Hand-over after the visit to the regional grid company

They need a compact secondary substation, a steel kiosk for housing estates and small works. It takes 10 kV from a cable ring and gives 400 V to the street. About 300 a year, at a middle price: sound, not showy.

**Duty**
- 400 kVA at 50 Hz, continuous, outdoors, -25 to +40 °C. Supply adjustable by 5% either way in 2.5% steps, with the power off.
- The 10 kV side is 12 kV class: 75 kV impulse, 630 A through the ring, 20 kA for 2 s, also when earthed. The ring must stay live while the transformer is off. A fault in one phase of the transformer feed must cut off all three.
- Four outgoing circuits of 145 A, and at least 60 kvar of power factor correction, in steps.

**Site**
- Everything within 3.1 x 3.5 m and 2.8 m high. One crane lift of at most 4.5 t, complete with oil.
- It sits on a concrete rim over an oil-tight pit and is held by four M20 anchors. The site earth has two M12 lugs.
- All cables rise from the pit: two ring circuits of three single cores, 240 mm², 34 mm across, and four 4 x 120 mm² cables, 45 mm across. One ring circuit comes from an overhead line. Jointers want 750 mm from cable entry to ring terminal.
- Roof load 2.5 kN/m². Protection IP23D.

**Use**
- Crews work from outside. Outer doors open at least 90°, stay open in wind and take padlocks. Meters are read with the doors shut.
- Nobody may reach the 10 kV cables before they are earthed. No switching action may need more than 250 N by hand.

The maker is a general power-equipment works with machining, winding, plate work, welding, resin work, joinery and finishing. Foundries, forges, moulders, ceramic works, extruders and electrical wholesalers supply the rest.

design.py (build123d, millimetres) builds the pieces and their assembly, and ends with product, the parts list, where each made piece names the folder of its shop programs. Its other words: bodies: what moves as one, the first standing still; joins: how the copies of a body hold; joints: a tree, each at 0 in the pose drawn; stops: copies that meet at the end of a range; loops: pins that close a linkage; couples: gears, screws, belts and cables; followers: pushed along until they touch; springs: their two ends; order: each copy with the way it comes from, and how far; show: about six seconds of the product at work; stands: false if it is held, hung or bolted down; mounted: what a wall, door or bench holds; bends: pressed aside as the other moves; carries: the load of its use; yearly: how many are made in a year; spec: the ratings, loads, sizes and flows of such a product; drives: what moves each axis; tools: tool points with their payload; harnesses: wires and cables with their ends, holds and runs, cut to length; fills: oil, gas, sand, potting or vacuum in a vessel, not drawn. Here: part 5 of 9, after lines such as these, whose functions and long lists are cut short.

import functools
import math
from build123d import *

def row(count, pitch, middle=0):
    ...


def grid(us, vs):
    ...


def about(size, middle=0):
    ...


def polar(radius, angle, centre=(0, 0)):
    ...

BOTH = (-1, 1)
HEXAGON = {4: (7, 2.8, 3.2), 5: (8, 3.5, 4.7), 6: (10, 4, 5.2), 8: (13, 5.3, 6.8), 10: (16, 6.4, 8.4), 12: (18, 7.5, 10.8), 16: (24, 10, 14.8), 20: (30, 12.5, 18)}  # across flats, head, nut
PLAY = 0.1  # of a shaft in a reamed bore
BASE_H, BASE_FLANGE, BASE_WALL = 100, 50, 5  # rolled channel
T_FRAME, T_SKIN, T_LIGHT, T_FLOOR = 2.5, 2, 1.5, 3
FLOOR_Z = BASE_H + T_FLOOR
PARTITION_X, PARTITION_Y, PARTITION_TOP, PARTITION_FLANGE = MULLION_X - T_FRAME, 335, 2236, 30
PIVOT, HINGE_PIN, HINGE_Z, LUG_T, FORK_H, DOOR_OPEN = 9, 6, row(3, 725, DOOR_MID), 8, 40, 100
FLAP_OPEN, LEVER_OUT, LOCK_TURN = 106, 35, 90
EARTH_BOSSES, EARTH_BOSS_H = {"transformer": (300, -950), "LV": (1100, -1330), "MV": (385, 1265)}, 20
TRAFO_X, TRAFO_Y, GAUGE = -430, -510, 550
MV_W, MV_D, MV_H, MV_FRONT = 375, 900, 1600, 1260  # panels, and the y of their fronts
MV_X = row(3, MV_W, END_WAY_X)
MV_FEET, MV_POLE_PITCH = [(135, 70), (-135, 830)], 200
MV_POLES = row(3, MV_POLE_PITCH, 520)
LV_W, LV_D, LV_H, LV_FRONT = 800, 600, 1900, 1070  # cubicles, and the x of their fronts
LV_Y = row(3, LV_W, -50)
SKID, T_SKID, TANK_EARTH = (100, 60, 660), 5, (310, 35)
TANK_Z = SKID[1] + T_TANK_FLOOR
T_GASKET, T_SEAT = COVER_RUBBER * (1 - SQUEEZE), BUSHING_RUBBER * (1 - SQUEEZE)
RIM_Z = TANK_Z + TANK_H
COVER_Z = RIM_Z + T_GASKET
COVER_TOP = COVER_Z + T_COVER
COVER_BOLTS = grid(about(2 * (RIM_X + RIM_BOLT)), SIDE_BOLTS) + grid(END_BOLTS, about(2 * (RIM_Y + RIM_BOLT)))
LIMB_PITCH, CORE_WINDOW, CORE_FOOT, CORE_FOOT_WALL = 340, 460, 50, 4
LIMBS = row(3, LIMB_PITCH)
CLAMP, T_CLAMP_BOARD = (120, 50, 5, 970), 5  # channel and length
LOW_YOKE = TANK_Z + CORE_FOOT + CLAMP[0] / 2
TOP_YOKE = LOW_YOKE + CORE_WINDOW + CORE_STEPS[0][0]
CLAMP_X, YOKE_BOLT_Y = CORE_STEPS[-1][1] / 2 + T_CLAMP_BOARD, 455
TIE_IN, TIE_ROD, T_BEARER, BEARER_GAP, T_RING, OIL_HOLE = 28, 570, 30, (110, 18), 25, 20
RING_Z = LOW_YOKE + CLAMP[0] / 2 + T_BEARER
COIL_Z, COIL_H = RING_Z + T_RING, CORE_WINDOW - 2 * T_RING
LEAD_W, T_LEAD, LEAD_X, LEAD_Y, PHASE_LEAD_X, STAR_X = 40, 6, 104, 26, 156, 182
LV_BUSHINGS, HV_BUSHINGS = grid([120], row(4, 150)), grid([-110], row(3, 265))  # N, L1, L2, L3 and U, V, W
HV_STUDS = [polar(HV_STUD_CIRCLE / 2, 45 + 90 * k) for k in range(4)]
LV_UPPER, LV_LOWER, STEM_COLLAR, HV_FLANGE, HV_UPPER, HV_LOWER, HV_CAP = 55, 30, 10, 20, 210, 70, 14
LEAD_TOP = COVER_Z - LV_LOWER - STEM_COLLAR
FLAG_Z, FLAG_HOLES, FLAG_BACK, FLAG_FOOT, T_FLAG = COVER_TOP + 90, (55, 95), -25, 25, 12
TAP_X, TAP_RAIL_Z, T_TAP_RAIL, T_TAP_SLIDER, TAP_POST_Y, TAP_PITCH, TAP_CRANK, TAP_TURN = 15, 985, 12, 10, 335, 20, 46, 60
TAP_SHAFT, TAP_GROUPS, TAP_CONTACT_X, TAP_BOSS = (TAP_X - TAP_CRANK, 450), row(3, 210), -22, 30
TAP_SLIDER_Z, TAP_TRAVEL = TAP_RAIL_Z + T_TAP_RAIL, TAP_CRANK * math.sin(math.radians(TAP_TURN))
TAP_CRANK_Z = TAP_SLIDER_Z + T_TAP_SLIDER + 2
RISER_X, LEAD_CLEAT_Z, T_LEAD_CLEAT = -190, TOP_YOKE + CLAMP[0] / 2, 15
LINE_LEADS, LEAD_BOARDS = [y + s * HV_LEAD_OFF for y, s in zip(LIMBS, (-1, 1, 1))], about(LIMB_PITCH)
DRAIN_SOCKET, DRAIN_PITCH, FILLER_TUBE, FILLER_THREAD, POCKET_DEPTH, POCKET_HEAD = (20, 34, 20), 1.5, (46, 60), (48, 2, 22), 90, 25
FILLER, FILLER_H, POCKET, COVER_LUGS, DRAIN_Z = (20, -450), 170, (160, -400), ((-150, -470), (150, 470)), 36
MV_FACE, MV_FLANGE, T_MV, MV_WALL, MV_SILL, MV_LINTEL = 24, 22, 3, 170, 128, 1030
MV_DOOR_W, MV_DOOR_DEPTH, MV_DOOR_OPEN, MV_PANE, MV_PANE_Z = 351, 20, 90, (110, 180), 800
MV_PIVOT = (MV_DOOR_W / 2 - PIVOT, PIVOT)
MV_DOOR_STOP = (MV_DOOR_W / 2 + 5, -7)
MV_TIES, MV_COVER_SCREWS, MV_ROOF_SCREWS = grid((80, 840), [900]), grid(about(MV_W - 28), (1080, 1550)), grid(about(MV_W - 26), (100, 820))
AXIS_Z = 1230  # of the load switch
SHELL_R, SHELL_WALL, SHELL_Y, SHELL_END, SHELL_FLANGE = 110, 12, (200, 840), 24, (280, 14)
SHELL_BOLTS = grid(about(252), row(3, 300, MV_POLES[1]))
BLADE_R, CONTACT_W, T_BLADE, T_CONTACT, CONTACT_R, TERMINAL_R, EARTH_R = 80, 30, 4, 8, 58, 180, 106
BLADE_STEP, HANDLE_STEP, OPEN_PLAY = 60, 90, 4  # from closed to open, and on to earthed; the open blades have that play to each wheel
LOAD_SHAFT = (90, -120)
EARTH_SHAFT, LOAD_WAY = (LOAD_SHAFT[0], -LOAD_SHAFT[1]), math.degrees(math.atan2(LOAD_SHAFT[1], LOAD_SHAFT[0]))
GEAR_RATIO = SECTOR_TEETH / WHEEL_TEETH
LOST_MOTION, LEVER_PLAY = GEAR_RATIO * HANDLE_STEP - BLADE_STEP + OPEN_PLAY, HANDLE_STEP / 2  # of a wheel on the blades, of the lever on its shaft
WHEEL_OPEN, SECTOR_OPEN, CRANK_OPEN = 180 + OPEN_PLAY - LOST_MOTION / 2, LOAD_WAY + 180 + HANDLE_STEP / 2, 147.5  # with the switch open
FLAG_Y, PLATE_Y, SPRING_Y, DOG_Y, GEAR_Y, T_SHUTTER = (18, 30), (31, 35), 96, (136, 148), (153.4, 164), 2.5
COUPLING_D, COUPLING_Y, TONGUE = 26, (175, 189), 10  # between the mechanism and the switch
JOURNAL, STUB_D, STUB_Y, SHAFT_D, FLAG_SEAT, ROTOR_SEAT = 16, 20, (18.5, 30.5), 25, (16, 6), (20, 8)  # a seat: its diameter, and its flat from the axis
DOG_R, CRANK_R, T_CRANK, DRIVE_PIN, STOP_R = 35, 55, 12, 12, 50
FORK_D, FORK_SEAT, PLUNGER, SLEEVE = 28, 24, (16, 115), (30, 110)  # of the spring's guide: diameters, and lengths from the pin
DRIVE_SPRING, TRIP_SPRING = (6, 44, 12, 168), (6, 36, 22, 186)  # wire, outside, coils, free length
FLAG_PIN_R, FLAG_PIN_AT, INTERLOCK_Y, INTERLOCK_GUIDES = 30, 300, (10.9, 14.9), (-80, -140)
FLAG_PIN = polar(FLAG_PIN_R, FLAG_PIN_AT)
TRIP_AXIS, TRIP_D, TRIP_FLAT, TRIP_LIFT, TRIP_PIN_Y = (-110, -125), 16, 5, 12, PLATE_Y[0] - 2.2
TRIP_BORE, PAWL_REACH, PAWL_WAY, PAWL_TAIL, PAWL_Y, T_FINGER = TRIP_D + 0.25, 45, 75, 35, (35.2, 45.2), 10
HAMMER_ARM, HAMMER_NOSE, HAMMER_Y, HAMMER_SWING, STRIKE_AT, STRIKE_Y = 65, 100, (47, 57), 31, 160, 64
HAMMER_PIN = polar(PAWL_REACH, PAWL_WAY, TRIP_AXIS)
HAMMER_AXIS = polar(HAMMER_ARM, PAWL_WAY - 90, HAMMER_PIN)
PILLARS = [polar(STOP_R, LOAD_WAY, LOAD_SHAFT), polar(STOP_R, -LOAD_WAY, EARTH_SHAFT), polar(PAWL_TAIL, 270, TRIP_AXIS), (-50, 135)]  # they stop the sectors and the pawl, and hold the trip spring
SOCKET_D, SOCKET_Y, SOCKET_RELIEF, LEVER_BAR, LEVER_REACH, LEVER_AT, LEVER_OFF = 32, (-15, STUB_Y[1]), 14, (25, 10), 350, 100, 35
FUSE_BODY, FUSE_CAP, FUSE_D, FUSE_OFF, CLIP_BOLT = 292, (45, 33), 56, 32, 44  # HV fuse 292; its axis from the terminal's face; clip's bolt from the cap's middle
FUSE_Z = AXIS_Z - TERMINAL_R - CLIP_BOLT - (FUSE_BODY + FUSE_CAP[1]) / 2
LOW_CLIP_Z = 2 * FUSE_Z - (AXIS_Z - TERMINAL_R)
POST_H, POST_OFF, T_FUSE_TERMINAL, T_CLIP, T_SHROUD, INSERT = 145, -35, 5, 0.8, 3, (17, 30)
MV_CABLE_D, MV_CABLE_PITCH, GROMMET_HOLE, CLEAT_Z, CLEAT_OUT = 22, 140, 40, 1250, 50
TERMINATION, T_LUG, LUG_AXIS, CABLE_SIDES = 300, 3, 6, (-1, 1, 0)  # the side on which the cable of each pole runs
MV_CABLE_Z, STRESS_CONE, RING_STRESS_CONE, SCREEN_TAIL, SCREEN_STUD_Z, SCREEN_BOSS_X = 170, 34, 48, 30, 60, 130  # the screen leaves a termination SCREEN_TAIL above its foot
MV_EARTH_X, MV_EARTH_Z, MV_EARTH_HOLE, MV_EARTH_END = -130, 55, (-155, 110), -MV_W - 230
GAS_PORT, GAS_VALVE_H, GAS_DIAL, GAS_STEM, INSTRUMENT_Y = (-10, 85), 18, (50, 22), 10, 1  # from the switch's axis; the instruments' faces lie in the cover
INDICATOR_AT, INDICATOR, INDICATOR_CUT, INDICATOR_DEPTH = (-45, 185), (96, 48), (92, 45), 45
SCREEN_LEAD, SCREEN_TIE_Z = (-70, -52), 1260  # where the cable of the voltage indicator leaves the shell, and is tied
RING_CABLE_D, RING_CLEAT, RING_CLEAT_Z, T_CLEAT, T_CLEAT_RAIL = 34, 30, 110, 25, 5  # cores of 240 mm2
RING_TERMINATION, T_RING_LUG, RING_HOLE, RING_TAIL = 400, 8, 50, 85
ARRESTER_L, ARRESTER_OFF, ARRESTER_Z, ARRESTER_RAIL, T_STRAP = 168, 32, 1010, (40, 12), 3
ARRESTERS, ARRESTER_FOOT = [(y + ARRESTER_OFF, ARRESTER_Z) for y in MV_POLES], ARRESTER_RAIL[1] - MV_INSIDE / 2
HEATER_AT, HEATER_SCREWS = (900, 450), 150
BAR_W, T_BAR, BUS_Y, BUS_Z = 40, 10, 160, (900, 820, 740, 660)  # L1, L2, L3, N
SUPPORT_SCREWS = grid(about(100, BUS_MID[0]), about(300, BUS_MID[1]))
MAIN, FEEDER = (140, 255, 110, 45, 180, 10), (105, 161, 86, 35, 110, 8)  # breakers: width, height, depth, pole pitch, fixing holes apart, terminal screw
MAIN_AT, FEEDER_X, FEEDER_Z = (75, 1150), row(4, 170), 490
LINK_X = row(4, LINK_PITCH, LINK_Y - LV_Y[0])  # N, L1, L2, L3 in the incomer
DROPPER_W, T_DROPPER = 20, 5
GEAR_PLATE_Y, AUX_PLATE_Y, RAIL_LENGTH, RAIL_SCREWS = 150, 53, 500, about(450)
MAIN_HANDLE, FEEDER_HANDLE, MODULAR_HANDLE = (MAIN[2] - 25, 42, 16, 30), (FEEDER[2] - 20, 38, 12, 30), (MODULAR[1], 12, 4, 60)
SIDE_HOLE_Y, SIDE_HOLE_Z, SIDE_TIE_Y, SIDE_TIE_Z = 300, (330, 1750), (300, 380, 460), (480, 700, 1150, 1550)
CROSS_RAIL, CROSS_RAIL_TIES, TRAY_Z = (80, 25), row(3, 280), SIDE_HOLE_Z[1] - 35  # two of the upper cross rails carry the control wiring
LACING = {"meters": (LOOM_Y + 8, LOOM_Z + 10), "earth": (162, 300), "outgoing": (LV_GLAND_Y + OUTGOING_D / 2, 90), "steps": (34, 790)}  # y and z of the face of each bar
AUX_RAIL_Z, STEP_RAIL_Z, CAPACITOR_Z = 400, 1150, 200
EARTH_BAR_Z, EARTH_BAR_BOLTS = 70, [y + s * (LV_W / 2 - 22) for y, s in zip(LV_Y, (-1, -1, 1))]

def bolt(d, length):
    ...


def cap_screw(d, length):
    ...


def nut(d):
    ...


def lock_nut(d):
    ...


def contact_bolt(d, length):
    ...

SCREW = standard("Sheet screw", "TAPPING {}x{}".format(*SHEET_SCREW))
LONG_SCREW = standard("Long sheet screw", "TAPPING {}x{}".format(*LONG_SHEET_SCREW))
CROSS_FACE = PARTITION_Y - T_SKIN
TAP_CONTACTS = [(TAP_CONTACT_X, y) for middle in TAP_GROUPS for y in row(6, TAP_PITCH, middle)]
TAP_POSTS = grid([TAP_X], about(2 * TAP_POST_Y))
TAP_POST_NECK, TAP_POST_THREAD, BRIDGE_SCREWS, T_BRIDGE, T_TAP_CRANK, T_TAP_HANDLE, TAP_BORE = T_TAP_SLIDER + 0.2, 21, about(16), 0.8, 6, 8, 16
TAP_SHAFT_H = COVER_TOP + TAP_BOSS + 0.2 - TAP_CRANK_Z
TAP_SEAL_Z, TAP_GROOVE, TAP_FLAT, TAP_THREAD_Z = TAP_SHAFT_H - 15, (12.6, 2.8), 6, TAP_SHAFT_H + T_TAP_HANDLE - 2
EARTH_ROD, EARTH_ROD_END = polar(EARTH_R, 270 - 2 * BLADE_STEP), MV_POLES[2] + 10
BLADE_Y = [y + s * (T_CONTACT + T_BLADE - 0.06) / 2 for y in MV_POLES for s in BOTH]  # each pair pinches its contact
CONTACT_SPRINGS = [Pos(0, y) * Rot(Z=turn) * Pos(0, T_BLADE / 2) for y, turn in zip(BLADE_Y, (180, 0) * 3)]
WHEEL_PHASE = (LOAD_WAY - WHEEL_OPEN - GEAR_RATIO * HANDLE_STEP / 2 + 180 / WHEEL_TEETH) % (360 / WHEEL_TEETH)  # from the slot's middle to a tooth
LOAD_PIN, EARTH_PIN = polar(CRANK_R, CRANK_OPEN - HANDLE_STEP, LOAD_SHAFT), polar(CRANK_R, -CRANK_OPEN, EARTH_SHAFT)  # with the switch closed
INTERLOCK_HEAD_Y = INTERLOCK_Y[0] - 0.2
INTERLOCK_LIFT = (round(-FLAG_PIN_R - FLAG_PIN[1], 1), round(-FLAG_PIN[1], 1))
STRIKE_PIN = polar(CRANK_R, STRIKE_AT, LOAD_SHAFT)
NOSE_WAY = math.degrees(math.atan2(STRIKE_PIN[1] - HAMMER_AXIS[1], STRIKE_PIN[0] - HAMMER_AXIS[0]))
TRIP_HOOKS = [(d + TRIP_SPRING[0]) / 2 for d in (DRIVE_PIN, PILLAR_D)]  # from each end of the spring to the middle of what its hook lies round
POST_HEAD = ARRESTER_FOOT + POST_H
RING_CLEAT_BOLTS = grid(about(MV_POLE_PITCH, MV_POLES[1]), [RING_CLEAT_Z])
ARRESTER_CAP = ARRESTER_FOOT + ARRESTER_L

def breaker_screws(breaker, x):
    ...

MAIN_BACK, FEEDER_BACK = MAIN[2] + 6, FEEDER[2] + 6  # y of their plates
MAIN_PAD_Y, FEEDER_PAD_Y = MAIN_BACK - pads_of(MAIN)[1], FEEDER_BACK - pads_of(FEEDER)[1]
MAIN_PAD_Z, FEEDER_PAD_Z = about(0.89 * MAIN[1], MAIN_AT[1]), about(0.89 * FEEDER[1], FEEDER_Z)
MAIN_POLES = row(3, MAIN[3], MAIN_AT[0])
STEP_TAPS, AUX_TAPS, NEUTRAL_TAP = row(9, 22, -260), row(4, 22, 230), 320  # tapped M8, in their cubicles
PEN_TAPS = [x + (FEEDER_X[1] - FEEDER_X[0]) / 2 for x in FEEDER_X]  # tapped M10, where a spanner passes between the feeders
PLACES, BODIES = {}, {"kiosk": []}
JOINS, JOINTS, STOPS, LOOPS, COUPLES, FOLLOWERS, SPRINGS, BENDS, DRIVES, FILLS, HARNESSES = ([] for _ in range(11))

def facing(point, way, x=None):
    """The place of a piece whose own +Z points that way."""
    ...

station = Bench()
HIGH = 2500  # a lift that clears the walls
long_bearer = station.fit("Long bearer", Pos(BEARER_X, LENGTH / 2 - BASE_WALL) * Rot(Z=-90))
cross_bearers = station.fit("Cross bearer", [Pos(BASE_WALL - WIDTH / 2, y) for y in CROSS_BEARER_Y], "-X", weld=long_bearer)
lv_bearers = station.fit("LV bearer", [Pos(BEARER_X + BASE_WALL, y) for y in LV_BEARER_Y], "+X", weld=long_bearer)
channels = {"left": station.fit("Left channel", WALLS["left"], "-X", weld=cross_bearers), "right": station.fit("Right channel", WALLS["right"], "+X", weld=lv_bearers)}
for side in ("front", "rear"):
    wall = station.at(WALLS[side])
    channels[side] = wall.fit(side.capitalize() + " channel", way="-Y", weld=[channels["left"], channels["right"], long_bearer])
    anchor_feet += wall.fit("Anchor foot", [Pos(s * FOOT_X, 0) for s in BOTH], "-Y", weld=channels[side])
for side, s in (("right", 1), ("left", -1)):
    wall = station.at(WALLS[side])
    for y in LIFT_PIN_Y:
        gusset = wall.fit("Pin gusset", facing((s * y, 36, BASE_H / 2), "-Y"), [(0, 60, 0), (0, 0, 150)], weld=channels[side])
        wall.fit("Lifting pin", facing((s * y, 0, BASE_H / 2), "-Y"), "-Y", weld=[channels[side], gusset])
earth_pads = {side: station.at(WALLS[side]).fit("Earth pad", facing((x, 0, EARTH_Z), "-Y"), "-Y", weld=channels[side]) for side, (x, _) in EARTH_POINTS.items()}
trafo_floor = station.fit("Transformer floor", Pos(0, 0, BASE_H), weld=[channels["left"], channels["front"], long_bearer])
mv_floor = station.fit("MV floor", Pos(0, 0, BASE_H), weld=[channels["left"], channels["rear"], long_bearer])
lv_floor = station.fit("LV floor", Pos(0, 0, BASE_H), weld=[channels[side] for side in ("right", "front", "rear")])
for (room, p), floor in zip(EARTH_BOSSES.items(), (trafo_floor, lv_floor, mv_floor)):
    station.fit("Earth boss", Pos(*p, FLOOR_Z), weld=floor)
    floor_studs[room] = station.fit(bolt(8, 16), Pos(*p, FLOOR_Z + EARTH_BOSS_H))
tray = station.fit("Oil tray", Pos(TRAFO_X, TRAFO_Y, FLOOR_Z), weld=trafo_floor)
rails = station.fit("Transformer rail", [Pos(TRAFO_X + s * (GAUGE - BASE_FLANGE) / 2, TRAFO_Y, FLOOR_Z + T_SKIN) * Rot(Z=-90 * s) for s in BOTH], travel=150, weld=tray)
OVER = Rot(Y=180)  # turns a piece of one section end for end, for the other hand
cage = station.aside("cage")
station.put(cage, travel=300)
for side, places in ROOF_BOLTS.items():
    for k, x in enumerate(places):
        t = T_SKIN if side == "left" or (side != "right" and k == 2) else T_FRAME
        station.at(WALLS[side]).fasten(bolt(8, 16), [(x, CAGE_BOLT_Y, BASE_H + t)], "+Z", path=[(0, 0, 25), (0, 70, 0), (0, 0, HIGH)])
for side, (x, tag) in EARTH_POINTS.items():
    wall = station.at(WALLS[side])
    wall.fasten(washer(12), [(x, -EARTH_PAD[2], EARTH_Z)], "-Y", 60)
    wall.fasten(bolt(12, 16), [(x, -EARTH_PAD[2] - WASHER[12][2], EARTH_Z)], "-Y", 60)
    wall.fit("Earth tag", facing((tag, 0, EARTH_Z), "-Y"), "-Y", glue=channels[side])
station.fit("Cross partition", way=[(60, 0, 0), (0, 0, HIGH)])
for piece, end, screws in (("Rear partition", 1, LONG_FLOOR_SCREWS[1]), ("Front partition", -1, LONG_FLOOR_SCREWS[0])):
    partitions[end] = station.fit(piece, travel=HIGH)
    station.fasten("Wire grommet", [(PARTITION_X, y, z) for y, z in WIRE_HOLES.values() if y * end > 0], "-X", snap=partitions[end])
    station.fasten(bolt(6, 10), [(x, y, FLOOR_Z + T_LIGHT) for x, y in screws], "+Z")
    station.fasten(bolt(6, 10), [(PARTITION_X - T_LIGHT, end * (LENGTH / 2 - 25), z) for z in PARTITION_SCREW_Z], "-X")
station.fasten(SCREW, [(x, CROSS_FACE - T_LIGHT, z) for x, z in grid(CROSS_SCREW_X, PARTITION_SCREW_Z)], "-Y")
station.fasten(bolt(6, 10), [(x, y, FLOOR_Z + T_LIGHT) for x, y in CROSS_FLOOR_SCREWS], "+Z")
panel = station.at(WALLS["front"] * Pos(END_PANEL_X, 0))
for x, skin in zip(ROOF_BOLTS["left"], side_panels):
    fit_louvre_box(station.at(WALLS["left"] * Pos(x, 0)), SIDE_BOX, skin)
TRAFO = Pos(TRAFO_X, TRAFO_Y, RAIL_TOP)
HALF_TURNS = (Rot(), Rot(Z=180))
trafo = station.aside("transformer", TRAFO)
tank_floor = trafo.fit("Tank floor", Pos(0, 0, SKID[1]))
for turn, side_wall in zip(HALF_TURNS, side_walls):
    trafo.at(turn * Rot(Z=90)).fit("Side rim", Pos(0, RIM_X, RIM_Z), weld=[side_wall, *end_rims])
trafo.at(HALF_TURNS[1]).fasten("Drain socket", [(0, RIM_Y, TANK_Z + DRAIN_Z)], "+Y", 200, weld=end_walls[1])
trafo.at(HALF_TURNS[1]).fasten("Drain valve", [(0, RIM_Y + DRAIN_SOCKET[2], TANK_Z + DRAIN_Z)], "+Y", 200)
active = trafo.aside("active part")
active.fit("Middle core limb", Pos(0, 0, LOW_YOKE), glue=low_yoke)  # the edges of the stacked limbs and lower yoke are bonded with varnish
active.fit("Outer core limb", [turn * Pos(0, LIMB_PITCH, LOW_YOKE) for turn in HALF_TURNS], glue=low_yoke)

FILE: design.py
YOKE_GRIP = 2 * (CLAMP_X + CLAMP[2])


def clamp_yoke(z, ledge):
    clamps = []
    for turn in HALF_TURNS:
        board = active.at(turn).fit("Clamp board", Pos(CLAMP_X, 0, z) * ledge, "+Y", 1100)
        clamps.append(active.at(turn).fit("Yoke clamp", Pos(CLAMP_X, 0, z), "+Y", 1100, glue=board))
    return clamps


clamp_yoke(LOW_YOKE, Rot())
active.fit("Core foot", [Pos(0, y, TANK_Z) for y in about(2 * YOKE_BOLT_Y)], "-Z")
for s in BOTH:
    active.fasten(bolt(10, 16), [(s * (CLAMP_X + TIE_IN), y, TANK_Z + CORE_FOOT + CLAMP[2]) for y in about(2 * YOKE_BOLT_Y)], "+Z", path=[(0, 0, 20), (s * 150, 0, 0)])
active.bolt_up(12, 200, [(YOKE_GRIP / 2, y, LOW_YOKE) for y in about(2 * YOKE_BOLT_Y)], "+X", YOKE_GRIP)
low_bearers = active.fit("Coil bearer", [turn * Pos(CLAMP_X, 0, RING_Z - T_BEARER) for turn in HALF_TURNS], travel=800)
lv_coils, hv_coils = [], []
for phase, y in zip("UVW", LIMBS):
    limb = active.at(Pos(0, y, COIL_Z))
    ring = limb.fit("End ring", Pos(0, 0, -T_RING), travel=700)
    winding = limb.aside(f"LV winding {phase}")  # the foil is wound on its tube, and the resin of its paper bonds them
    tubes = [winding.fit("Core tube", glue=ring)]
    tubes.append(winding.fit("LV coil", way="wound", glue=[ring, *tubes]))
    limb.put(winding, travel=700)
    tubes += [limb.fit(piece, travel=700, glue=ring) for piece in ("Barrier tube", "HV coil")]
    limb.fit("End ring", Pos(0, 0, COIL_H), travel=300, glue=tubes)
    lv_coils.append(tubes[1])
    hv_coils.append(tubes[3])
for piece, coil in zip(("Front coil lead", "Middle coil lead", "Rear coil lead"), lv_coils):
    active.fit(piece, travel=400, weld=coil)
active.fit("Star bar", way=[(0, 0, T_RING + 1), (150, 0, 0)], weld=lv_coils)
top_yoke = active.fit("Core yoke", Pos(0, 0, TOP_YOKE), travel=400)
top_bearers = active.fit("Coil bearer", [turn * Pos(CLAMP_X, 0, TOP_YOKE - CLAMP[0] / 2) * Rot(X=180) for turn in HALF_TURNS], [(0, 0, 30), (0, 1100, 0)])
top_clamps = clamp_yoke(TOP_YOKE, Rot(X=180))
TIES = grid(about(2 * (CLAMP_X + TIE_IN)), about(LIMB_PITCH))
for s in BOTH:
    ties = [p for p in TIES if p[0] * s > 0]
    active.fit("Tie rod", [Pos(x, y, (LOW_YOKE + TOP_YOKE + TIE_ROD) / 2) for x, y in ties], "-Z", 800)
    for z, up, way in ((LOW_YOKE, -1, "-Z"), (TOP_YOKE, 1, "+Z")):
        active.fasten(nut(12), [(x, y, z - up * (CLAMP[0] / 2 - CLAMP[2])) for x, y in ties], way, path=[(0, 0, up * 25), (0, 1100, 0)])
lead_boards = active.fit("Lead board", [Pos(0, y) for y in LEAD_BOARDS], "-X", glue=[low_bearers[1], top_bearers[1]])  # casein glue, which bears the oil
lead_cleat = active.fit("Lead cleat", Pos(0, 0, LEAD_CLEAT_Z))
active.bolt_up(10, 30, [(-CLAMP_X - TIE_IN, y, LEAD_CLEAT_Z + T_LEAD_CLEAT) for y in about(2 * YOKE_BOLT_Y)], "+Z", T_LEAD_CLEAT + CLAMP[2])

cover = trafo.aside("tank cover")
lid = cover.fit("Tank cover", Pos(0, 0, COVER_Z))
cover.fit("Core hanger", [turn * Pos(CLAMP_X, y, TOP_YOKE) for turn in HALF_TURNS for y in about(2 * YOKE_BOLT_Y)], "-Z", weld=lid)
cover.fit("Tap post", [Pos(*p, TAP_SLIDER_Z) for p in TAP_POSTS], "-Z", weld=lid)
cover.fit("Lifting lug", [Pos(*p, COVER_TOP) for p in COVER_LUGS], weld=lid)
cover.fit("Bushing stud", [Pos(x + u, y + v, COVER_TOP) for x, y in HV_BUSHINGS for u, v in HV_STUDS], weld=lid)
_, _, tap_boss = (cover.fit(piece, Pos(*p, COVER_TOP), travel=200, weld=lid) for piece, p in (("Filler pipe", FILLER), ("Thermometer pocket", POCKET), ("Tap boss", TAP_SHAFT)))
for p in LV_BUSHINGS:
    here, z = cover.at(Pos(*p)), COVER_TOP
    here.fit("LV lower porcelain", Pos(0, 0, COVER_Z), "-Z")
    here.fit("LV stem", Pos(0, 0, COVER_Z - LV_LOWER), "-Z", 300)
    for piece, height in (("LV seat gasket", T_SEAT), ("LV upper porcelain", LV_UPPER), ("LV stem gasket", T_SEAT), ("LV stem cap", 6), (nut(20), 0)):
        here.fit(piece, Pos(0, 0, z), travel=200)
        z += height
    here.fit("LV flag", Pos(0, 0, FLAG_Z))
hv_stems = []
HV_LUG_Z = COVER_TOP + 2 * T_SEAT + HV_UPPER + HV_CAP + HEXAGON[12][2]
for p in HV_BUSHINGS:
    here = cover.at(Pos(*p, COVER_TOP + T_SEAT))
    here.fit("HV seat gasket", Pos(0, 0, -T_SEAT))
    here.fit("HV porcelain", travel=300)
    for turn in HALF_TURNS:
        here.at(turn * Rot(Z=90)).fit("Bushing clamp", Pos(0, 0, HV_FLANGE), [(0, 0, 25), (0, 80, 0), (0, 0, 300)])
    for u, v in HV_STUDS:
        here.fasten(nut(10), [(u, v, HV_FLANGE + 6)], "+Z", path=[(0, 0, 16), (u, 0, 0), (0, 0, 300)])
    hv_stems.append(here.fit("HV stem", Pos(0, 0, -HV_LOWER), "-Z", 400))
    here.fit("HV stem gasket", Pos(0, 0, HV_UPPER))
    here.fit("HV stem cap", Pos(0, 0, HV_UPPER + T_SEAT))
    here.fit(nut(12), Pos(0, 0, HV_UPPER + T_SEAT + HV_CAP))

# Off-circuit tap changer: a crank shifts the slider, whose three bridges each join two of six contacts
crank = cover.aside("tap crank", Pos(*TAP_SHAFT, TAP_CRANK_Z), "tap changer")
tap_shaft = crank.fit("Tap shaft")
crank.fit("Crank pin", Pos(TAP_CRANK, 0, -11), "-Z", press=crank.fit("Tap crank", way="-Z", weld=tap_shaft))
tap_seal = crank.fit("Tap shaft seal", Pos(0, 0, TAP_SEAL_Z))
cover.put(crank, "-Z", 300)
handle = cover.at(Pos(*TAP_SHAFT, TAP_CRANK_Z + TAP_SHAFT_H), "tap changer")
handle.fit("Tap handle")
handle.fit(lock_nut(10), Pos(0, 0, T_TAP_HANDLE))
handle.fit("Tap detent", Pos(32, 0))
slider = cover.aside("tap slider", Pos(0, 0, TAP_SLIDER_Z), "tap slider")
slider.fit("Tap slider")
slider.fit("Tap bridge", [Pos(0, y) for y in TAP_GROUPS])
slider.fasten(cap_screw(4, 8), [(TAP_X, y + v, T_TAP_SLIDER + T_BRIDGE) for y in TAP_GROUPS for v in BRIDGE_SCREWS], "+Z")
cover.put(slider, "-Z", 300)
contacts = cover.aside("tap rail", Pos(0, 0, TAP_RAIL_Z))
tap_rail = contacts.fit("Tap rail")
tap_contacts = contacts.fit("Tap contact", [Pos(*p, T_TAP_RAIL) for p in TAP_CONTACTS], press=tap_rail)
cover.put(contacts, "-Z", 300)
cover.fasten(bolt(8, 30), [(*p, TAP_RAIL_Z) for p in TAP_POSTS], "-Z", 300)
cover.joint("tap changer", "hinge", "kiosk", (*TAP_SHAFT, COVER_TOP + TAP_BOSS / 2), "+Z", (-TAP_TURN, TAP_TURN), holds_by=[tap_seal, tap_boss])
cover.joint("tap slider", "slide", "kiosk", (TAP_X, 0, TAP_SLIDER_Z + T_TAP_SLIDER / 2), "+Y", (-2 * TAP_PITCH, 2 * TAP_PITCH))
LOOPS.append({"type": "slot", "between": ["tap slider", "tap changer"], "at": cover.point(TAP_X, TAP_SHAFT[1], TAP_SLIDER_Z + T_TAP_SLIDER / 2), "axis": [0, 0, 1], "along": [1, 0, 0]})

active.put(cover, travel=400)
active.bolt_up(12, 200, [(-YOKE_GRIP / 2, y, TOP_YOKE) for y in about(2 * YOKE_BOLT_Y)], "-X", YOKE_GRIP)
UNDER_COVER = [(0, 0, -70), (-400, 0, 0)]
active.fasten(contact_bolt(12, 25), [(*p, LEAD_TOP - T_LEAD) for p in LV_BUSHINGS], "-Z", path=[(0, 0, -25), *UNDER_COVER])
trafo.fit("Cover gasket", Pos(0, 0, RIM_Z))
trafo.put(active, travel=1100)
trafo.fasten(bolt(10, 25), [(*p, COVER_TOP) for p in COVER_BOLTS], "+Z", 400)
tank_stud, = trafo.fasten(bolt(8, 16), [(TANK_EARTH[0], -(GAUGE + SKID[0]) / 2, TANK_EARTH[1])], "-Y", 600)
oil_sensor = trafo.fit("Oil sensor", Pos(*POCKET, COVER_TOP + POCKET_HEAD), travel=200)
trafo.fit("Relief valve", Pos(*FILLER, COVER_TOP + FILLER_H))
FILLS.append({"in": tank_floor, "of": "mineral oil", "litres": 350})
station.put(trafo, travel=HIGH)
for s in BOTH:
    station.at(TRAFO).bolt_up(16, 30, [(s * GAUGE / 2, y, T_SKID) for y in about(GAUGE)], "+Z", T_SKID + BASE_WALL, beyond=[(s * 180, 0, 0), (0, 0, HIGH)])

# ---------------------------------------------------------------- MV panels
def load_switch(panel, name):
    """Three pairs of blades on a rotor, in a bonded and bolted shell filled with gas."""
    switch = panel.aside(f"{name} load switch", Pos(0, 0, AXIS_Z))
    poles = [Pos(0, y) for y in MV_POLES]
    lower, cast_in = switch.cast("Lower shell", {"Voltage screens": [Location()], "Cable contact": poles})
    rotor = switch.aside(f"{name} rotor", body=f"{name} blades")
    rotor.cast("Switch rotor", {"Switch shaft": [Location()], "Switch blade": [Pos(0, y) for y in BLADE_Y], "Contact spring": CONTACT_SPRINGS})
    rotor.fit("Switch seal", facing((0, SHELL_Y[0] + 4, 0), "+Y"), "-Y", 250, body="kiosk")
    switch.put(rotor, travel=200)
    top = switch.aside(f"{name} upper shell")
    earth_contacts = top.fit("Earth contact", poles)  # they are soldered to their rod before they go into the mould
    earthing_rod = top.fit("Earthing rod", Pos(EARTH_ROD[0], 0, EARTH_ROD[1]), "-Y", 600, solder=earth_contacts)
    upper = top.fit("Upper shell", way="+X", overmould=[*earth_contacts, earthing_rod, *top.fit("Busbar contact", poles)])
    JOINS.append([upper, lower, "glue"])
    top.fasten("Gas valve", [(GAS_PORT[0], SHELL_Y[0], GAS_PORT[1])], "-Y", 50, glue=upper)
    switch.put(top, travel=200)
    FILLS.append({"in": lower, "of": "SF6 gas", "litres": 14.5})
    panel.put(switch, travel=700)
    panel.fasten(bolt(6, 35), [(*p, AXIS_Z + SHELL_FLANGE[1]) for p in SHELL_BOLTS], "+Z", 36)
    return cast_in["Voltage screens"][0], panel.fasten(bolt(8, 16), [(EARTH_ROD[0], MV_WALL, AXIS_Z + EARTH_ROD[1])], "-Y", 200)[0]


def dialled(at, angle, y=0):
    """The place of a piece on a shaft of the drive, its own +X at that angle."""
    return Pos(at[0], y, at[1]) * Rot(Y=-angle)


def aimed(start, end, y):
    """The place of a piece of the drive whose own +Z runs from one pin toward another."""
    return dialled(start, math.degrees(math.atan2(end[1] - start[1], end[0] - start[0])) - 90, y)


FROM_FRONT = {"way": "-Y", "travel": 200}


def switched(name, earthed=False):
    """The switch stands open, or earthed."""
    return {f"{name} switch": HANDLE_STEP, f"{name} earthing": HANDLE_STEP * earthed, f"{name} blades": BLADE_STEP * (1 + earthed)}


LEVER_AWAY = {"fuse": {"operating lever.slide": LEVER_OFF}, "ring 1": {}, "ring 2": {}}


def fuse_trip(here, pillars):
    """The striker of any one fuse turns the trip shaft, whose pawl lets the hammer go."""
    shaft = here.aside("trip hammer", body="trip hammer")
    hammer = shaft.fit("Trip hammer", dialled(HAMMER_AXIS, NOSE_WAY), weld=shaft.fit("Operating shaft", dialled(HAMMER_AXIS, 0)), **FROM_FRONT)
    pin, = shaft.fasten("Hammer pin", [(HAMMER_PIN[0], PLATE_Y[0] - 1, HAMMER_PIN[1])], "+Y", 100, press=hammer)
    here.put(shaft, **FROM_FRONT)
    pull = here.at(aimed(HAMMER_PIN, PILLARS[3], HAMMER_Y[1] + TRIP_SPRING[1] / 2 + 1.5) * Pos(0, 0, -TRIP_HOOKS[0]))
    spring = pull.fit("Trip spring", **FROM_FRONT)
    SPRINGS.append({"copy": spring, "from": ["trip hammer", pull.point(0, 0, 0)], "to": ["kiosk", pull.point(0, 0, math.dist(HAMMER_PIN, PILLARS[3]) + sum(TRIP_HOOKS))]})
    trip = here.at(dialled(TRIP_AXIS, 0), "fuse trip")
    trip.fit("Trip shaft", way="-Y", travel=MV_D + 50)
    pawl = trip.fit("Trip pawl", way="-Y")
    trip.fasten("Set screw", [(TRIP_D / 2 + 10, sum(PAWL_Y) / 2, 0)], "+X", path=[(20, 0, 0), (0, -100, 0)])
    trip.joint("fuse trip", "hinge", "kiosk", (0, sum(PLATE_Y) / 2, 0), "-Y", (0, TRIP_LIFT))
    here.joint("trip hammer", "hinge", "kiosk", (HAMMER_AXIS[0], sum(PLATE_Y) / 2, HAMMER_AXIS[1]), "+Y", (0, HAMMER_SWING), after={"fuse trip": TRIP_LIFT, **switched("fuse")})
    STOPS.extend({"joint": "fuse trip", "at": angle, "between": [pawl, pillars[2]]} for angle in (0, TRIP_LIFT))
    return pin


def spring_strut(here, name):
    """Plunger and sleeve guide the drive spring. The strut is squeezed in a clamp until both shafts stand in their bearings."""
    plunger, sleeve, length = f"{name} plunger", f"{name} sleeve", math.dist(LOAD_PIN, EARTH_PIN)
    frame = aimed(LOAD_PIN, EARTH_PIN, SPRING_Y)
    strut = here.aside(f"{name} spring strut", frame)
    strut.fit("Toggle plunger", body=plunger)
    spring = strut.fit("Drive spring", Pos(0, 0, FORK_SEAT), travel=150)
    strut.fit("Toggle sleeve", Pos(0, 0, length) * OVER, travel=150, body=sleeve)
    here.at(frame).put(strut)
    strut.joint(plunger, "hinge", f"{name} switch", (0, 0, 0), "+Y")
    strut.joint(sleeve, "slide", plunger, (0, 0, length / 2), "-Z", (-1, 21))
    LOOPS.append({"between": [sleeve, f"{name} earthing"], "at": strut.point(0, 0, length), "axis": strut.way("+Y")})
    SPRINGS.append({"copy": spring, "from": [plunger, strut.point(0, 0, FORK_SEAT)], "to": [sleeve, strut.point(0, 0, length - FORK_SEAT)]})


def switch_drive(here, name, pillars):
    """The load shaft closes and opens, the earthing shaft earths; each ends its quarter turn on a stop, so no stroke runs through from closed to earth.
    The first half of a stroke only charges the spring. Past dead centre the spring takes over, and the wheel's slot picks up the blades."""
    load, earthing, blades, interlock = (f"{name} {part}" for part in ("switch", "earthing", "blades", "interlock"))
    train = here.aside(f"{name} gear train")  # built up in a jig, with its gears timed
    rotor, out = train.at(body=blades), FROM_FRONT
    dog_at = 180 + BLADE_STEP
    dog = rotor.fit("Drive dog", dialled((0, 0), dog_at, sum(DOG_Y) / 2), weld=rotor.fit("Mechanism shaft"), **out)
    dog_pin = rotor.fit("Drive pin", dialled(polar(DOG_R, dog_at), 0) * facing((0, DOG_Y[0] + 1, 0), "+Y"), press=dog, **out)
    wheels = []
    for body, side, turn, y, pillar, pin in zip((load, earthing), (Rot(), Rot(X=180)), (-HANDLE_STEP, 0), GEAR_Y, pillars, (LOAD_PIN, EARTH_PIN)):
        wheels.append(train.fit("Switch wheel", Pos(0, y) * side * dialled((0, 0), WHEEL_OPEN + WHEEL_PHASE - GEAR_RATIO * turn), "+Y", body=f"{body} wheel"))
        shaft = here.aside(f"{body} shaft", body=body)
        x, z = LOAD_SHAFT if body == load else EARTH_SHAFT
        spindle = shaft.fit("Operating shaft", dialled((x, z), LEVER_AT - LEVER_PLAY / 2))
        sector = shaft.fit("Sector gear", Pos(0, y) * side * dialled(LOAD_SHAFT, SECTOR_OPEN + turn), "+Y", weld=spindle)
        crank = shaft.fit("Toggle crank", Pos(0, SPRING_Y) * side * dialled(LOAD_SHAFT, CRANK_OPEN + turn), weld=spindle, **out)
        if body == "fuse switch":
            struck = shaft.fit("Toggle crank", dialled(LOAD_SHAFT, STRIKE_AT, STRIKE_Y), weld=spindle, **out)
            shaft.fasten("Drive pin", [(STRIKE_PIN[0], STRIKE_Y + T_CRANK / 2, STRIKE_PIN[1])], "-Y", 50, press=struck)
        train.put(shaft, [(x, 0, z)])
        if body == load:
            spring_strut(train, name)
        train.fasten("Drive pin", [(pin[0], SPRING_Y + 16, pin[1])], body=body, press=crank, **out)
        here.joint(body, "hinge", "kiosk", (x, sum(PLATE_Y) / 2, z), "-Y", (0, HANDLE_STEP), after={load: HANDLE_STEP, **LEVER_AWAY[name]} if body == earthing else {earthing: 0})
        here.joint(f"{body} wheel", "hinge", "kiosk", (0, y, 0), "+Y")
        COUPLES.append({"follows": f"{body} wheel", "drive": body, "ratio": GEAR_RATIO, "between": [wheels[-1], sector]})
        STOPS.extend({"joint": body, "at": angle, "between": [sector, pillar]} for angle in (0, HANDLE_STEP))
    here.put(train, **out)
    rotor = here.at(body=blades)
    rotor.fasten("Set screw", [(0, sum(COUPLING_Y) / 2, TONGUE / 2 + 10)], "+Z", path=[(0, 0, 20), (50, 0, 0), (0, 0, 400)])
    if name == "fuse":
        hammer_pin = fuse_trip(here, pillars)
    front = here.aside(f"{name} drive plate")
    plate = front.fit("Drive plate")
    front.fit("Interlock guide", weld=plate, **out)
    here.put(front, **out)
    here.fasten(bolt(8, 16), [(x, PLATE_Y[0], z) for x, z in PILLARS[:len(pillars)]], **out)
    if name == "fuse":
        here.fasten("Trip shaft pin", [(TRIP_AXIS[0], TRIP_PIN_Y, TRIP_AXIS[1] - 12)], "+Z", path=[(0, 0, 25), (0, -200, 0)], body="fuse trip", press="Trip shaft-1")
        STOPS.append({"joint": "trip hammer", "at": HAMMER_SWING, "between": [hammer_pin, plate]})
    pointer = rotor.aside(f"{name} flag")
    flag = pointer.fit("Position flag")
    pointer.fit("Interlock shutter", weld=flag, **out)
    here.put(pointer, **out)
    rotor.fasten("Set screw", [((PLAY - JOURNAL) / 2 - 10, sum(FLAG_Y) / 2, 0)], "-X", path=[(-20, 0, 0), (0, -200, 0)])
    here.joint(blades, "hinge", "kiosk", (0, SHELL_Y[0] + 18, 0), "+Y", (0, 2 * BLADE_STEP))
    here.joint(interlock, "slide", "kiosk", (0, sum(INTERLOCK_Y) / 2, INTERLOCK_GUIDES[0]), "+Z", INTERLOCK_LIFT)
    FOLLOWERS.append({"joint": blades, "between": [dog_pin, *wheels], "pushed": True})
    return plate, flag


def fuse_gear(panel, side, bottom):
    """Each fuse stands between a clip on the switch and one on a post insulator; the cable's termination hangs under it."""
    out, face = [(100, 0, 0), (0, -MV_D, 0)], -T_CONTACT / 2
    panel.fit("Arrester rail", Pos(ARRESTER_FOOT, MV_POLES[1] + POST_OFF, LOW_CLIP_Z), out, weld=side)
    panel.fit("Earth boss", Pos(SCREEN_BOSS_X, MV_POLES[1], T_SKIN), [(0, 0, 150), out[1]], weld=bottom)
    stud = panel.fit(bolt(8, 16), Pos(SCREEN_BOSS_X, MV_POLES[1], T_SKIN + EARTH_BOSS_H), [(0, 0, 150), out[1]])
    terminals, fuses = [], []
    for k, y in zip((3, 2, 1), MV_POLES[::-1]):
        pole = panel.at(Pos(0, y))
        post = pole.aside(f"post insulator {k}", facing((ARRESTER_FOOT, POST_OFF, LOW_CLIP_Z), "+X"))
        post.cast("Post insulator", {"Insulator insert": [Rot(X=180), Pos(0, 0, POST_H)]})
        pole.fasten("Insulator stud", [(ARRESTER_FOOT + 14, POST_OFF, LOW_CLIP_Z)], "+X", path=out)
        pole.put(post, out)
        pole.fit("Fuse terminal", Pos(0, 0, LOW_CLIP_Z), out)
        pole.fasten(bolt(10, 20), [(POST_HEAD + T_FUSE_TERMINAL, POST_OFF, LOW_CLIP_Z)], "+X", path=out)
        terminals.insert(0, pole.fit("Fuse termination", facing((0, face + T_FUSE_TERMINAL, LOW_CLIP_Z), "+Y", "-Z"), out))
        clips = [pole.fit("Fuse clip", Pos(0, face, AXIS_Z - TERMINAL_R), [(0, 0, -60), *out]), pole.fit("Fuse clip", Pos(0, face, LOW_CLIP_Z) * OVER, out)]
        pole.bolt_up(10, 25, [(0, face - T_CLIP, AXIS_Z - TERMINAL_R)], "-Y", T_CONTACT + T_CLIP, True, [(60, 0, 0), (0, 0, -80), (0, -MV_D, 0)])
        pole.bolt_up(10, 25, [(0, face - T_CLIP, LOW_CLIP_Z)], "-Y", T_CLIP + T_FUSE_TERMINAL + T_LUG, True, out)
        finger = Pos(TRIP_AXIS[0], face - FUSE_OFF, AXIS_Z + TRIP_AXIS[1]) * Rot(Z=180)
        pole.fit("Trip finger", finger, [(30, 0, 0), (0, -40, 0), (0, 0, -110), (0, -MV_D, 0)], body="fuse trip", glue="Trip shaft-1")
        fuses.append(pole.fit("HV fuse", Pos(0, face - FUSE_OFF, FUSE_Z), [(0, -60, 0), *out], clamp=clips))
    return terminals, fuses, stud


def cable_entry(panel, bottom, behind):
    """Three cores rise through sleeves and a cleat to the switch; behind: what else lies on its terminals."""
    out, z, spot = [(-70, 0, 0), (0, 0, 150), (0, -MV_D, 0)], AXIS_Z - TERMINAL_R, Pos(0, MV_POLES[1], RING_CLEAT_Z)
    sleeves = panel.fit("Ring sleeve", [Pos(0, y) for y in MV_POLES], "-Z")
    panel.fit("Cleat rail", way=out[1:], weld=bottom)
    panel.fit("Ring cleat", spot * Rot(Z=-90), out)
    lugs = panel.fit("Ring termination", [Pos(0, y, z) for y in MV_POLES], [(0, -20, 0), (70, 0, -120), out[-1]])
    panel.bolt_up(10, 35, [(0, y - T_CONTACT / 2 - T_RING_LUG, z) for y in MV_POLES], "-Y", T_RING_LUG + T_CONTACT + behind, True, [(70, 0, 0), (0, 0, -120), out[-1]])
    cap = panel.fit("Ring cleat", spot * Rot(Z=90), out)
    panel.fasten(bolt(8, 70), [(-RING_CLEAT, *p) for p in RING_CLEAT_BOLTS], "-X", path=[(-100, 0, 0), *out[1:]])
    stud, = panel.fasten(bolt(8, 16), [(RING_CLEAT + T_CLEAT_RAIL, MV_POLES[1], SCREEN_STUD_Z)], "+X", path=[(40, 0, 0), *out[1:]])
    return lugs, cap, sleeves, stud


def surge_arresters(panel, side):
    """Each lies between a terminal of the incoming cable and the earthed side."""
    out, z = [(60, 0, -120), (0, -MV_D, 0)], AXIS_Z - TERMINAL_R
    panel.fit("Arrester rail", Pos(ARRESTER_FOOT, *ARRESTERS[1]), out, weld=side)
    panel.fasten("Surge arrester", [(ARRESTER_FOOT, *p) for p in ARRESTERS], "+X", path=[(12, 0, 0), *out])
    panel.fit("Arrester strap", [Pos(0, y, z) for y in MV_POLES], out)
    panel.fasten(bolt(10, 16), [(ARRESTER_CAP + T_STRAP, *p) for p in ARRESTERS], "+X", path=[(30, 0, 0), *out])


MV_PANELS = {name: Pos(x, MV_FRONT, FLOOR_Z) * Rot(Z=180) for name, x in zip(("fuse", "ring 1", "ring 2"), MV_X)}
INCOMING = "ring 2"
ring_main = station.aside("MV switchgear")
screens, earthing_studs, mv_sides, drives, indicators, cable_entries = ({} for _ in range(6))
for name, frame in MV_PANELS.items():
    panel = ring_main.aside(f"{name} panel", frame)
    wall = panel.fit("Mechanism wall")
    pillars = panel.fit("Drive pillar", [Pos(x, 0, AXIS_Z + z) for x, z in PILLARS[:4 if name == "fuse" else 3]], "-Y", 200, weld=wall)
    decks = [wall, panel.fit("Switch shelf", way="+Y", weld=wall), panel.fit("MV bottom plate", way="-Z")]
    sides = [panel.fit("MV left side", way="-X", weld=decks), panel.fit("MV right side", way="+X", weld=decks)]
    panel.fit("MV kick plate", way="-Y", weld=sides)
    panel.fit("Fuse panel back" if name == "fuse" else "Ring panel back", way="+Y", weld=sides)
    panel.fasten("Indicator grommet", [(SCREEN_LEAD[0], MV_WALL + T_MV, AXIS_Z + SCREEN_LEAD[1])], "-Y", 200, snap=wall)
    screens[name], earthing_studs[name] = load_switch(panel, name)
    mv_sides[name] = sides
    drives[name] = switch_drive(panel.at(Pos(0, 0, AXIS_Z)), name, pillars)
    panel.fasten("Gas gauge", [(GAS_PORT[0], SHELL_Y[0] - GAS_VALVE_H, AXIS_Z + GAS_PORT[1])], "-Y", 250)
    indicators[name], = panel.fasten("Voltage indicator", [(INDICATOR_AT[0], PLATE_Y[0], AXIS_Z + INDICATOR_AT[1])], "-Y", 100, snap=drives[name][0])
    if name == "fuse":
        back_sleeves = panel.fasten("Cable sleeve", [(x, MV_D - T_SKIN, MV_CABLE_Z) for x in row(3, MV_CABLE_PITCH)], "+Y")
        panel.fit("Wall shroud", way=[(0, 5, 0), (0, 0, -100), (0, -MV_D, 0)], glue=wall)
        fuse_terminals, fuses, fuse_screen_stud = fuse_gear(panel, sides[0], decks[2])
    else:
        if name == INCOMING:
            surge_arresters(panel, sides[0])
        cable_entries[name] = cable_entry(panel, decks[2], T_STRAP * (name == INCOMING))
    ring_main.put(panel, "+X")
    if name != "fuse":
        for y, z in MV_TIES:
            ring_main.at(frame).bolt_up(8, 16, [(MV_W / 2 - T_SKIN, y, z)], "-X", 2 * T_SKIN, beyond=[(0, -MV_D, 0)], room=40)
middle = ring_main.at(MV_PANELS["ring 1"])
for y in MV_POLES:
    middle.fit("MV busbar", Pos(0, y + T_CONTACT / 2, AXIS_Z + TERMINAL_R), "+X", 1100)
    middle.bolt_up(10, 30, [(x, y - T_CONTACT / 2, AXIS_Z + TERMINAL_R) for x in row(3, MV_W)], "-Y", 2 * T_CONTACT, True, [(0, 0, 300)])
middle.fit("MV earth bar", Pos(0, MV_FACE - T_MV, MV_EARTH_Z), "-Y")
mv_earth_studs = middle.fasten(bolt(8, 16), [(x, MV_FACE, MV_EARTH_Z) for x in row(3, MV_W, MV_EARTH_X)], "+Y", path=[(0, 25, 0), (60, 0, 120), (0, -200, 0)])
mv_earth_end, = middle.fasten(bolt(8, 16), [(MV_EARTH_END, MV_FACE - T_MV - 5, MV_EARTH_Z)], "-Y")
for s, way, side in zip(BOTH, ("-X", "+X"), (mv_sides["ring 2"][0], mv_sides["fuse"][1])):
    middle.fit("Busbar end cover", Pos(s * (1.5 * MV_W + T_SKIN / 2), 0), way, weld=side)
for frame in MV_PANELS.values():
    ring_main.at(frame).fit("MV roof", Pos(0, 0, MV_H))
    ring_main.at(frame).fasten(SCREW, [(*p, MV_H) for p in MV_ROOF_SCREWS], "+Z")

CLEAT_Y = CROSS_FACE - T_LIGHT - CLEAT_OUT
station.fasten("Cable sleeve", [(x, CROSS_FACE, FLOOR_Z + MV_CABLE_Z) for x in row(3, MV_CABLE_PITCH, MV_X[0])], "-Y", 30)
CLEAT_BOLTS = about(MV_CABLE_PITCH, MV_X[0])
station.fit("Cleat base", Pos(MV_X[0], CLEAT_Y, CLEAT_Z), [(0, -35, 0), (0, 0, HIGH)])
station.fasten(bolt(8, 90), [(x, CROSS_FACE, CLEAT_Z) for x in CLEAT_BOLTS], "+Y", 100)
heater = station.fit("Room heater", facing((PARTITION_X - T_LIGHT, *HEATER_AT), "-X"), "-X")
station.fasten(LONG_SCREW, [(PARTITION_X - T_LIGHT - 3, HEATER_AT[0], z) for z in about(HEATER_SCREWS, HEATER_AT[1])], "-X", 100)
station.put(ring_main, travel=HIGH)
MV_LANES = row(3, MV_CABLE_PITCH, MV_X[0])  # in which the cables U, V and W rise along the partition
MV_KNEES = [(x, y + reach) for x, (_, y), reach in zip(MV_LANES, HV_BUSHINGS, (400, 330, CLEAT_Y - TRAFO_Y - HV_BUSHINGS[2][1]))]  # where each turns from its lane toward its bushing
hv_terminals = station.at(TRAFO).fit("Bushing termination", [Pos(u, v, HV_LUG_Z) * Rot(Z=math.degrees(math.atan2(y - v, x - TRAFO_X - u))) for (u, v), (x, y) in zip(HV_BUSHINGS, MV_KNEES)])
cleat_cap = station.fit("Cleat cap", Pos(MV_X[0], CLEAT_Y, CLEAT_Z), [(0, -42, 0), (0, 0, HIGH)])
station.fasten(nut(8), [(x, CLEAT_Y - 22, CLEAT_Z) for x in CLEAT_BOLTS], "-Y")
station.at(TRAFO).fasten(nut(12), [(*p, HV_LUG_Z + T_LUG) for p in HV_BUSHINGS], "+Z", 60)
for name, frame in MV_PANELS.items():
    panel, door, out = station.at(frame), f"{name} cable door", (0, -1300, 0)
    for x, y in MV_FEET:
        panel.fasten(bolt(6, 10), [(x, y, T_SKIN)], "+Z", path=[(0, 0, 200), out])
    leaf_bench = panel.aside(door, body=door)
    skin = leaf_bench.fit("Cable door")
    leaf_bench.fit("Cable door pane", Pos(0, T_SKIN, MV_PANE_Z), "+Y", glue=skin)
    leaf_bench.fasten("Cable door knob", [(40 - MV_DOOR_W / 2, 0, MV_PANE_Z)], "-Y")
    leaf_bench.fasten(bolt(6, 10), [(40 - MV_DOOR_W / 2, T_SKIN, MV_PANE_Z)], "+Y")
    panel.put(leaf_bench, [out])
    panel.fasten(bolt(6, 10), [(*MV_PIVOT, MV_SILL - T_MV)], "-Z", path=[(0, 0, -12), (0, -35, 0), (0, 0, 100), out])
    panel.fasten(bolt(6, 10), [(*MV_PIVOT, MV_LINTEL + T_MV)], "+Z", path=[(0, 0, 15), out])
    stop, = panel.fasten(cap_screw(6, 8), [(*MV_DOOR_STOP, MV_SILL)], "+Z", path=[(0, 0, 30), out])
    bar = panel.fit("Interlock bar", Pos(0, 0, AXIS_Z), [(0, 0, 30), out], body=f"{name} interlock")
    drive_plate, flag = drives[name]
    pin = panel.fit("Flag pin", facing((FLAG_PIN[0], 8, AXIS_Z + FLAG_PIN[1]), "+Y"), [out], body=f"{name} blades", press=flag)
    FOLLOWERS.append({"joint": f"{name} interlock", "between": [bar, pin], "toward": -1})
    STOPS.extend({"joint": f"{name} blades", "at": angle, "between": [pin, drive_plate]} for angle in (0, 2 * BLADE_STEP))
    panel.fasten("Shoulder screw", [(0, INTERLOCK_HEAD_Y, AXIS_Z + z) for z in INTERLOCK_GUIDES], "-Y", 400)
    panel.fit("Fuse mechanism cover" if name == "fuse" else "Mechanism cover", way=[out])
    panel.fasten(cap_screw(5, 30), [(x, 0, z) for x, z in MV_COVER_SCREWS], "-Y", 400)
    panel.joint(door, "hinge", "kiosk", (*MV_PIVOT, MV_SILL), "+Z", (0, MV_DOOR_OPEN),
                after={"MV door flap": FLAP_OPEN, "MV door lever": LEVER_OUT, "MV door spindle": LOCK_TURN, "MV door": DOOR_OPEN, "MV side door": DOOR_OPEN,
                       **LEVER_AWAY[name], **switched(name, earthed=True)})
    STOPS.append({"joint": door, "at": MV_DOOR_OPEN, "between": [skin, stop]})
# One lever works all three switches; it is left on the fuse switch
on_shaft = station.at(MV_PANELS["fuse"] * Pos(0, 0, AXIS_Z) * dialled(LOAD_SHAFT, LEVER_AT))
operating_lever = on_shaft.aside("operating lever", body="operating lever")
operating_lever.fit("Lever arm", Pos(0, SOCKET_Y[0]), "-Y", weld=operating_lever.fit("Lever socket"))
station.put(operating_lever, [(0, LEVER_OFF, 0), (0, 0, HIGH)])
on_shaft.joint("operating lever", "turn-slide", "fuse switch", (0, sum(STUB_Y) / 2, 0), "-Y", range={"slide": [0, LEVER_OFF], "turn": [-LEVER_PLAY, 0]}, comes_out=True, holds_by="hand")

# ---------------------------------------------------------------- LV board: incomer and metering, feeders, capacitors
LV_ROW = Pos(LV_FRONT, 0, FLOOR_Z) * Rot(Z=90)
board = station.aside("LV board", LV_ROW)
CUBICLE_PLATES = [[("Main breaker plate", Pos(0, MAIN_BACK, MAIN_AT[1])), ("Rail plate", Pos(0, AUX_PLATE_Y, AUX_RAIL_Z))],
                  [("Feeder plate", Pos(0, FEEDER_BACK, FEEDER_Z))],
                  [("Rail plate", Pos(0, GEAR_PLATE_Y, STEP_RAIL_Z)), ("Capacitor shelf", Pos(0, GEAR_PLATE_Y, CAPACITOR_Z) * Rot(X=-90))]]
CUBICLE_BARS = [("meters", "earth"), ("outgoing",), ("steps",)]
lv_sides, trays, lacing_bars = [], [], {}
for k, (y, plates, bars) in enumerate(zip(LV_Y, CUBICLE_PLATES, CUBICLE_BARS)):
    cubicle = board.aside(f"LV cubicle {k + 1}", Pos(y, 0))
    sides = [cubicle.fit("LV left side")]
    upper = Pos(0, SIDE_HOLE_Y, TRAY_Z) * Rot(X=180) if k else Pos(0, LV_D - 70, LV_H - 80)
    members = cubicle.fit("LV cross rail", [Pos(0, LV_D - 70, 50), upper], "+X", weld=sides)
    trays.append(members[1])
    lacing_bars.update(zip(bars, cubicle.fit("Lacing bar", [Pos(0, *LACING[bar]) for bar in bars], "+X", weld=sides)))
    members += [lacing_bars[bar] for bar in bars] + [cubicle.fit(piece, spot, "+X", weld=sides) for piece, spot in plates]
    sides.append(cubicle.fit("LV right side", way="+X", weld=members))
    lv_sides.append(sides[0])
    cubicle.fit("LV roof", Pos(0, 0, LV_H), weld=sides)
    board.put(cubicle, "+X")
    support = board.at(Pos(y - LV_W / 2 + T_SKIN, 0))
    support.fit("Busbar support", way=[(60, 0, 0), (0, LV_D, 0)])
    support.fasten(bolt(6, 16), [(-T_SKIN * (2 if k else 1), *p) for p in SUPPORT_SCREWS], "-X", path=[(-70, 0, 0), (0, LV_D, 0)])  # these bolts also join the cubicles
incomer, feeders, capacitors = (board.at(Pos(y, 0)) for y in LV_Y)
busbars = board.fit("LV busbar", [Pos(0, BUS_Y, z) for z in BUS_Z], "-X", 2000)
board.fit("Earth bar", Pos(0, 0, EARTH_BAR_Z), "-Y")
board.bolt_up(8, 20, [(x, -5, EARTH_BAR_Z) for x in EARTH_BAR_BOLTS], "-Y", 5 + T_SKIN)


TOGGLES = {}


def fit_switched(here, piece, handle, *others):
    """A breaker with its handle, which the toggle spring inside keeps on or off."""
    name = f"{piece.lower()} {len(PLACES.get(piece, [])) + 1}"
    case, lever, *rest = here.unit({piece: None, piece + " handle": name, **dict.fromkeys(others)}, Location(), "+Z", 200)
    here.joint(name, "hinge", "kiosk", (0, 0, handle[0]), "+X", (0, handle[3]), holds_by=[lever, case])
    STOPS.extend({"joint": name, "at": angle, "between": [lever, case]} for angle in (0, handle[3]))
    TOGGLES[name] = handle[3]
    return case, *rest


def fit_breaker(here, piece, breaker, handle, x, z, screw):
    _, pads = fit_switched(here.at(facing((x, breaker[2] + 6, z), "-Y")), piece, handle, piece + " pads")
    here.fasten(cap_screw(5, screw), [(u, 6, z + v) for u, v in breaker_screws(breaker, x)], "-Y", 150)
    return pads


fit_breaker(incomer, "Main breaker", MAIN, MAIN_HANDLE, *MAIN_AT, 120)
for length, x, z in zip(("Short", "Middle", "Long"), MAIN_POLES, BUS_Z):
    incomer.fit(f"{length} main dropper", Pos(x, 0), "-Y", 200)
incomer.fit("Neutral riser", Pos(LINK_X[0], 0), "+Y", 500)
incomer.fasten(bolt(10, 20), [(x, MAIN_PAD_Y - T_BAR, z) for x, z in grid(MAIN_POLES, MAIN_PAD_Z[:1])], "-Y", 120)
incomer.bolt_up(12, 40, [(x, BUS_Y - T_BAR, z) for x, z in zip(MAIN_POLES, BUS_Z)] + [(LINK_X[0], BUS_Y, BUS_Z[3])], "-Y", 2 * T_BAR, True)
feeder_pads = [fit_breaker(feeders, "Feeder breaker", FEEDER, FEEDER_HANDLE, x, FEEDER_Z, 90) for x in FEEDER_X]
for length, offset_x, z in zip(("Long", "Middle", "Short"), row(3, FEEDER[3]), BUS_Z):
    poles = [x + offset_x for x in FEEDER_X]
    feeders.fit(f"{length} feeder dropper", [Pos(x, 0) for x in poles], "-Y", 200)
    feeders.fasten(bolt(8, 16), [(x, FEEDER_PAD_Y - T_DROPPER, FEEDER_PAD_Z[1]) for x in poles], "-Y", 120)
    feeders.fasten(contact_bolt(8, 20), [(x, BUS_Y - T_DROPPER, z) for x in poles], "-Y", 200)
AUX_STUDS = [(x, BUS_Y, z) for x, z in zip([*AUX_TAPS, NEUTRAL_TAP], [*BUS_Z, BUS_Z[3]])]
STEP_STUDS = [(x, BUS_Y, z) for x, z in zip(STEP_TAPS, BUS_Z[:3] * 3)]
aux_studs = incomer.fasten(bolt(8, 16), AUX_STUDS, "-Y", 200)
pen_studs = feeders.fasten(bolt(10, 16), [(x, BUS_Y, BUS_Z[3]) for x in PEN_TAPS], "-Y", 200)
step_studs = capacitors.fasten(bolt(8, 16), STEP_STUDS, "-Y", 200)
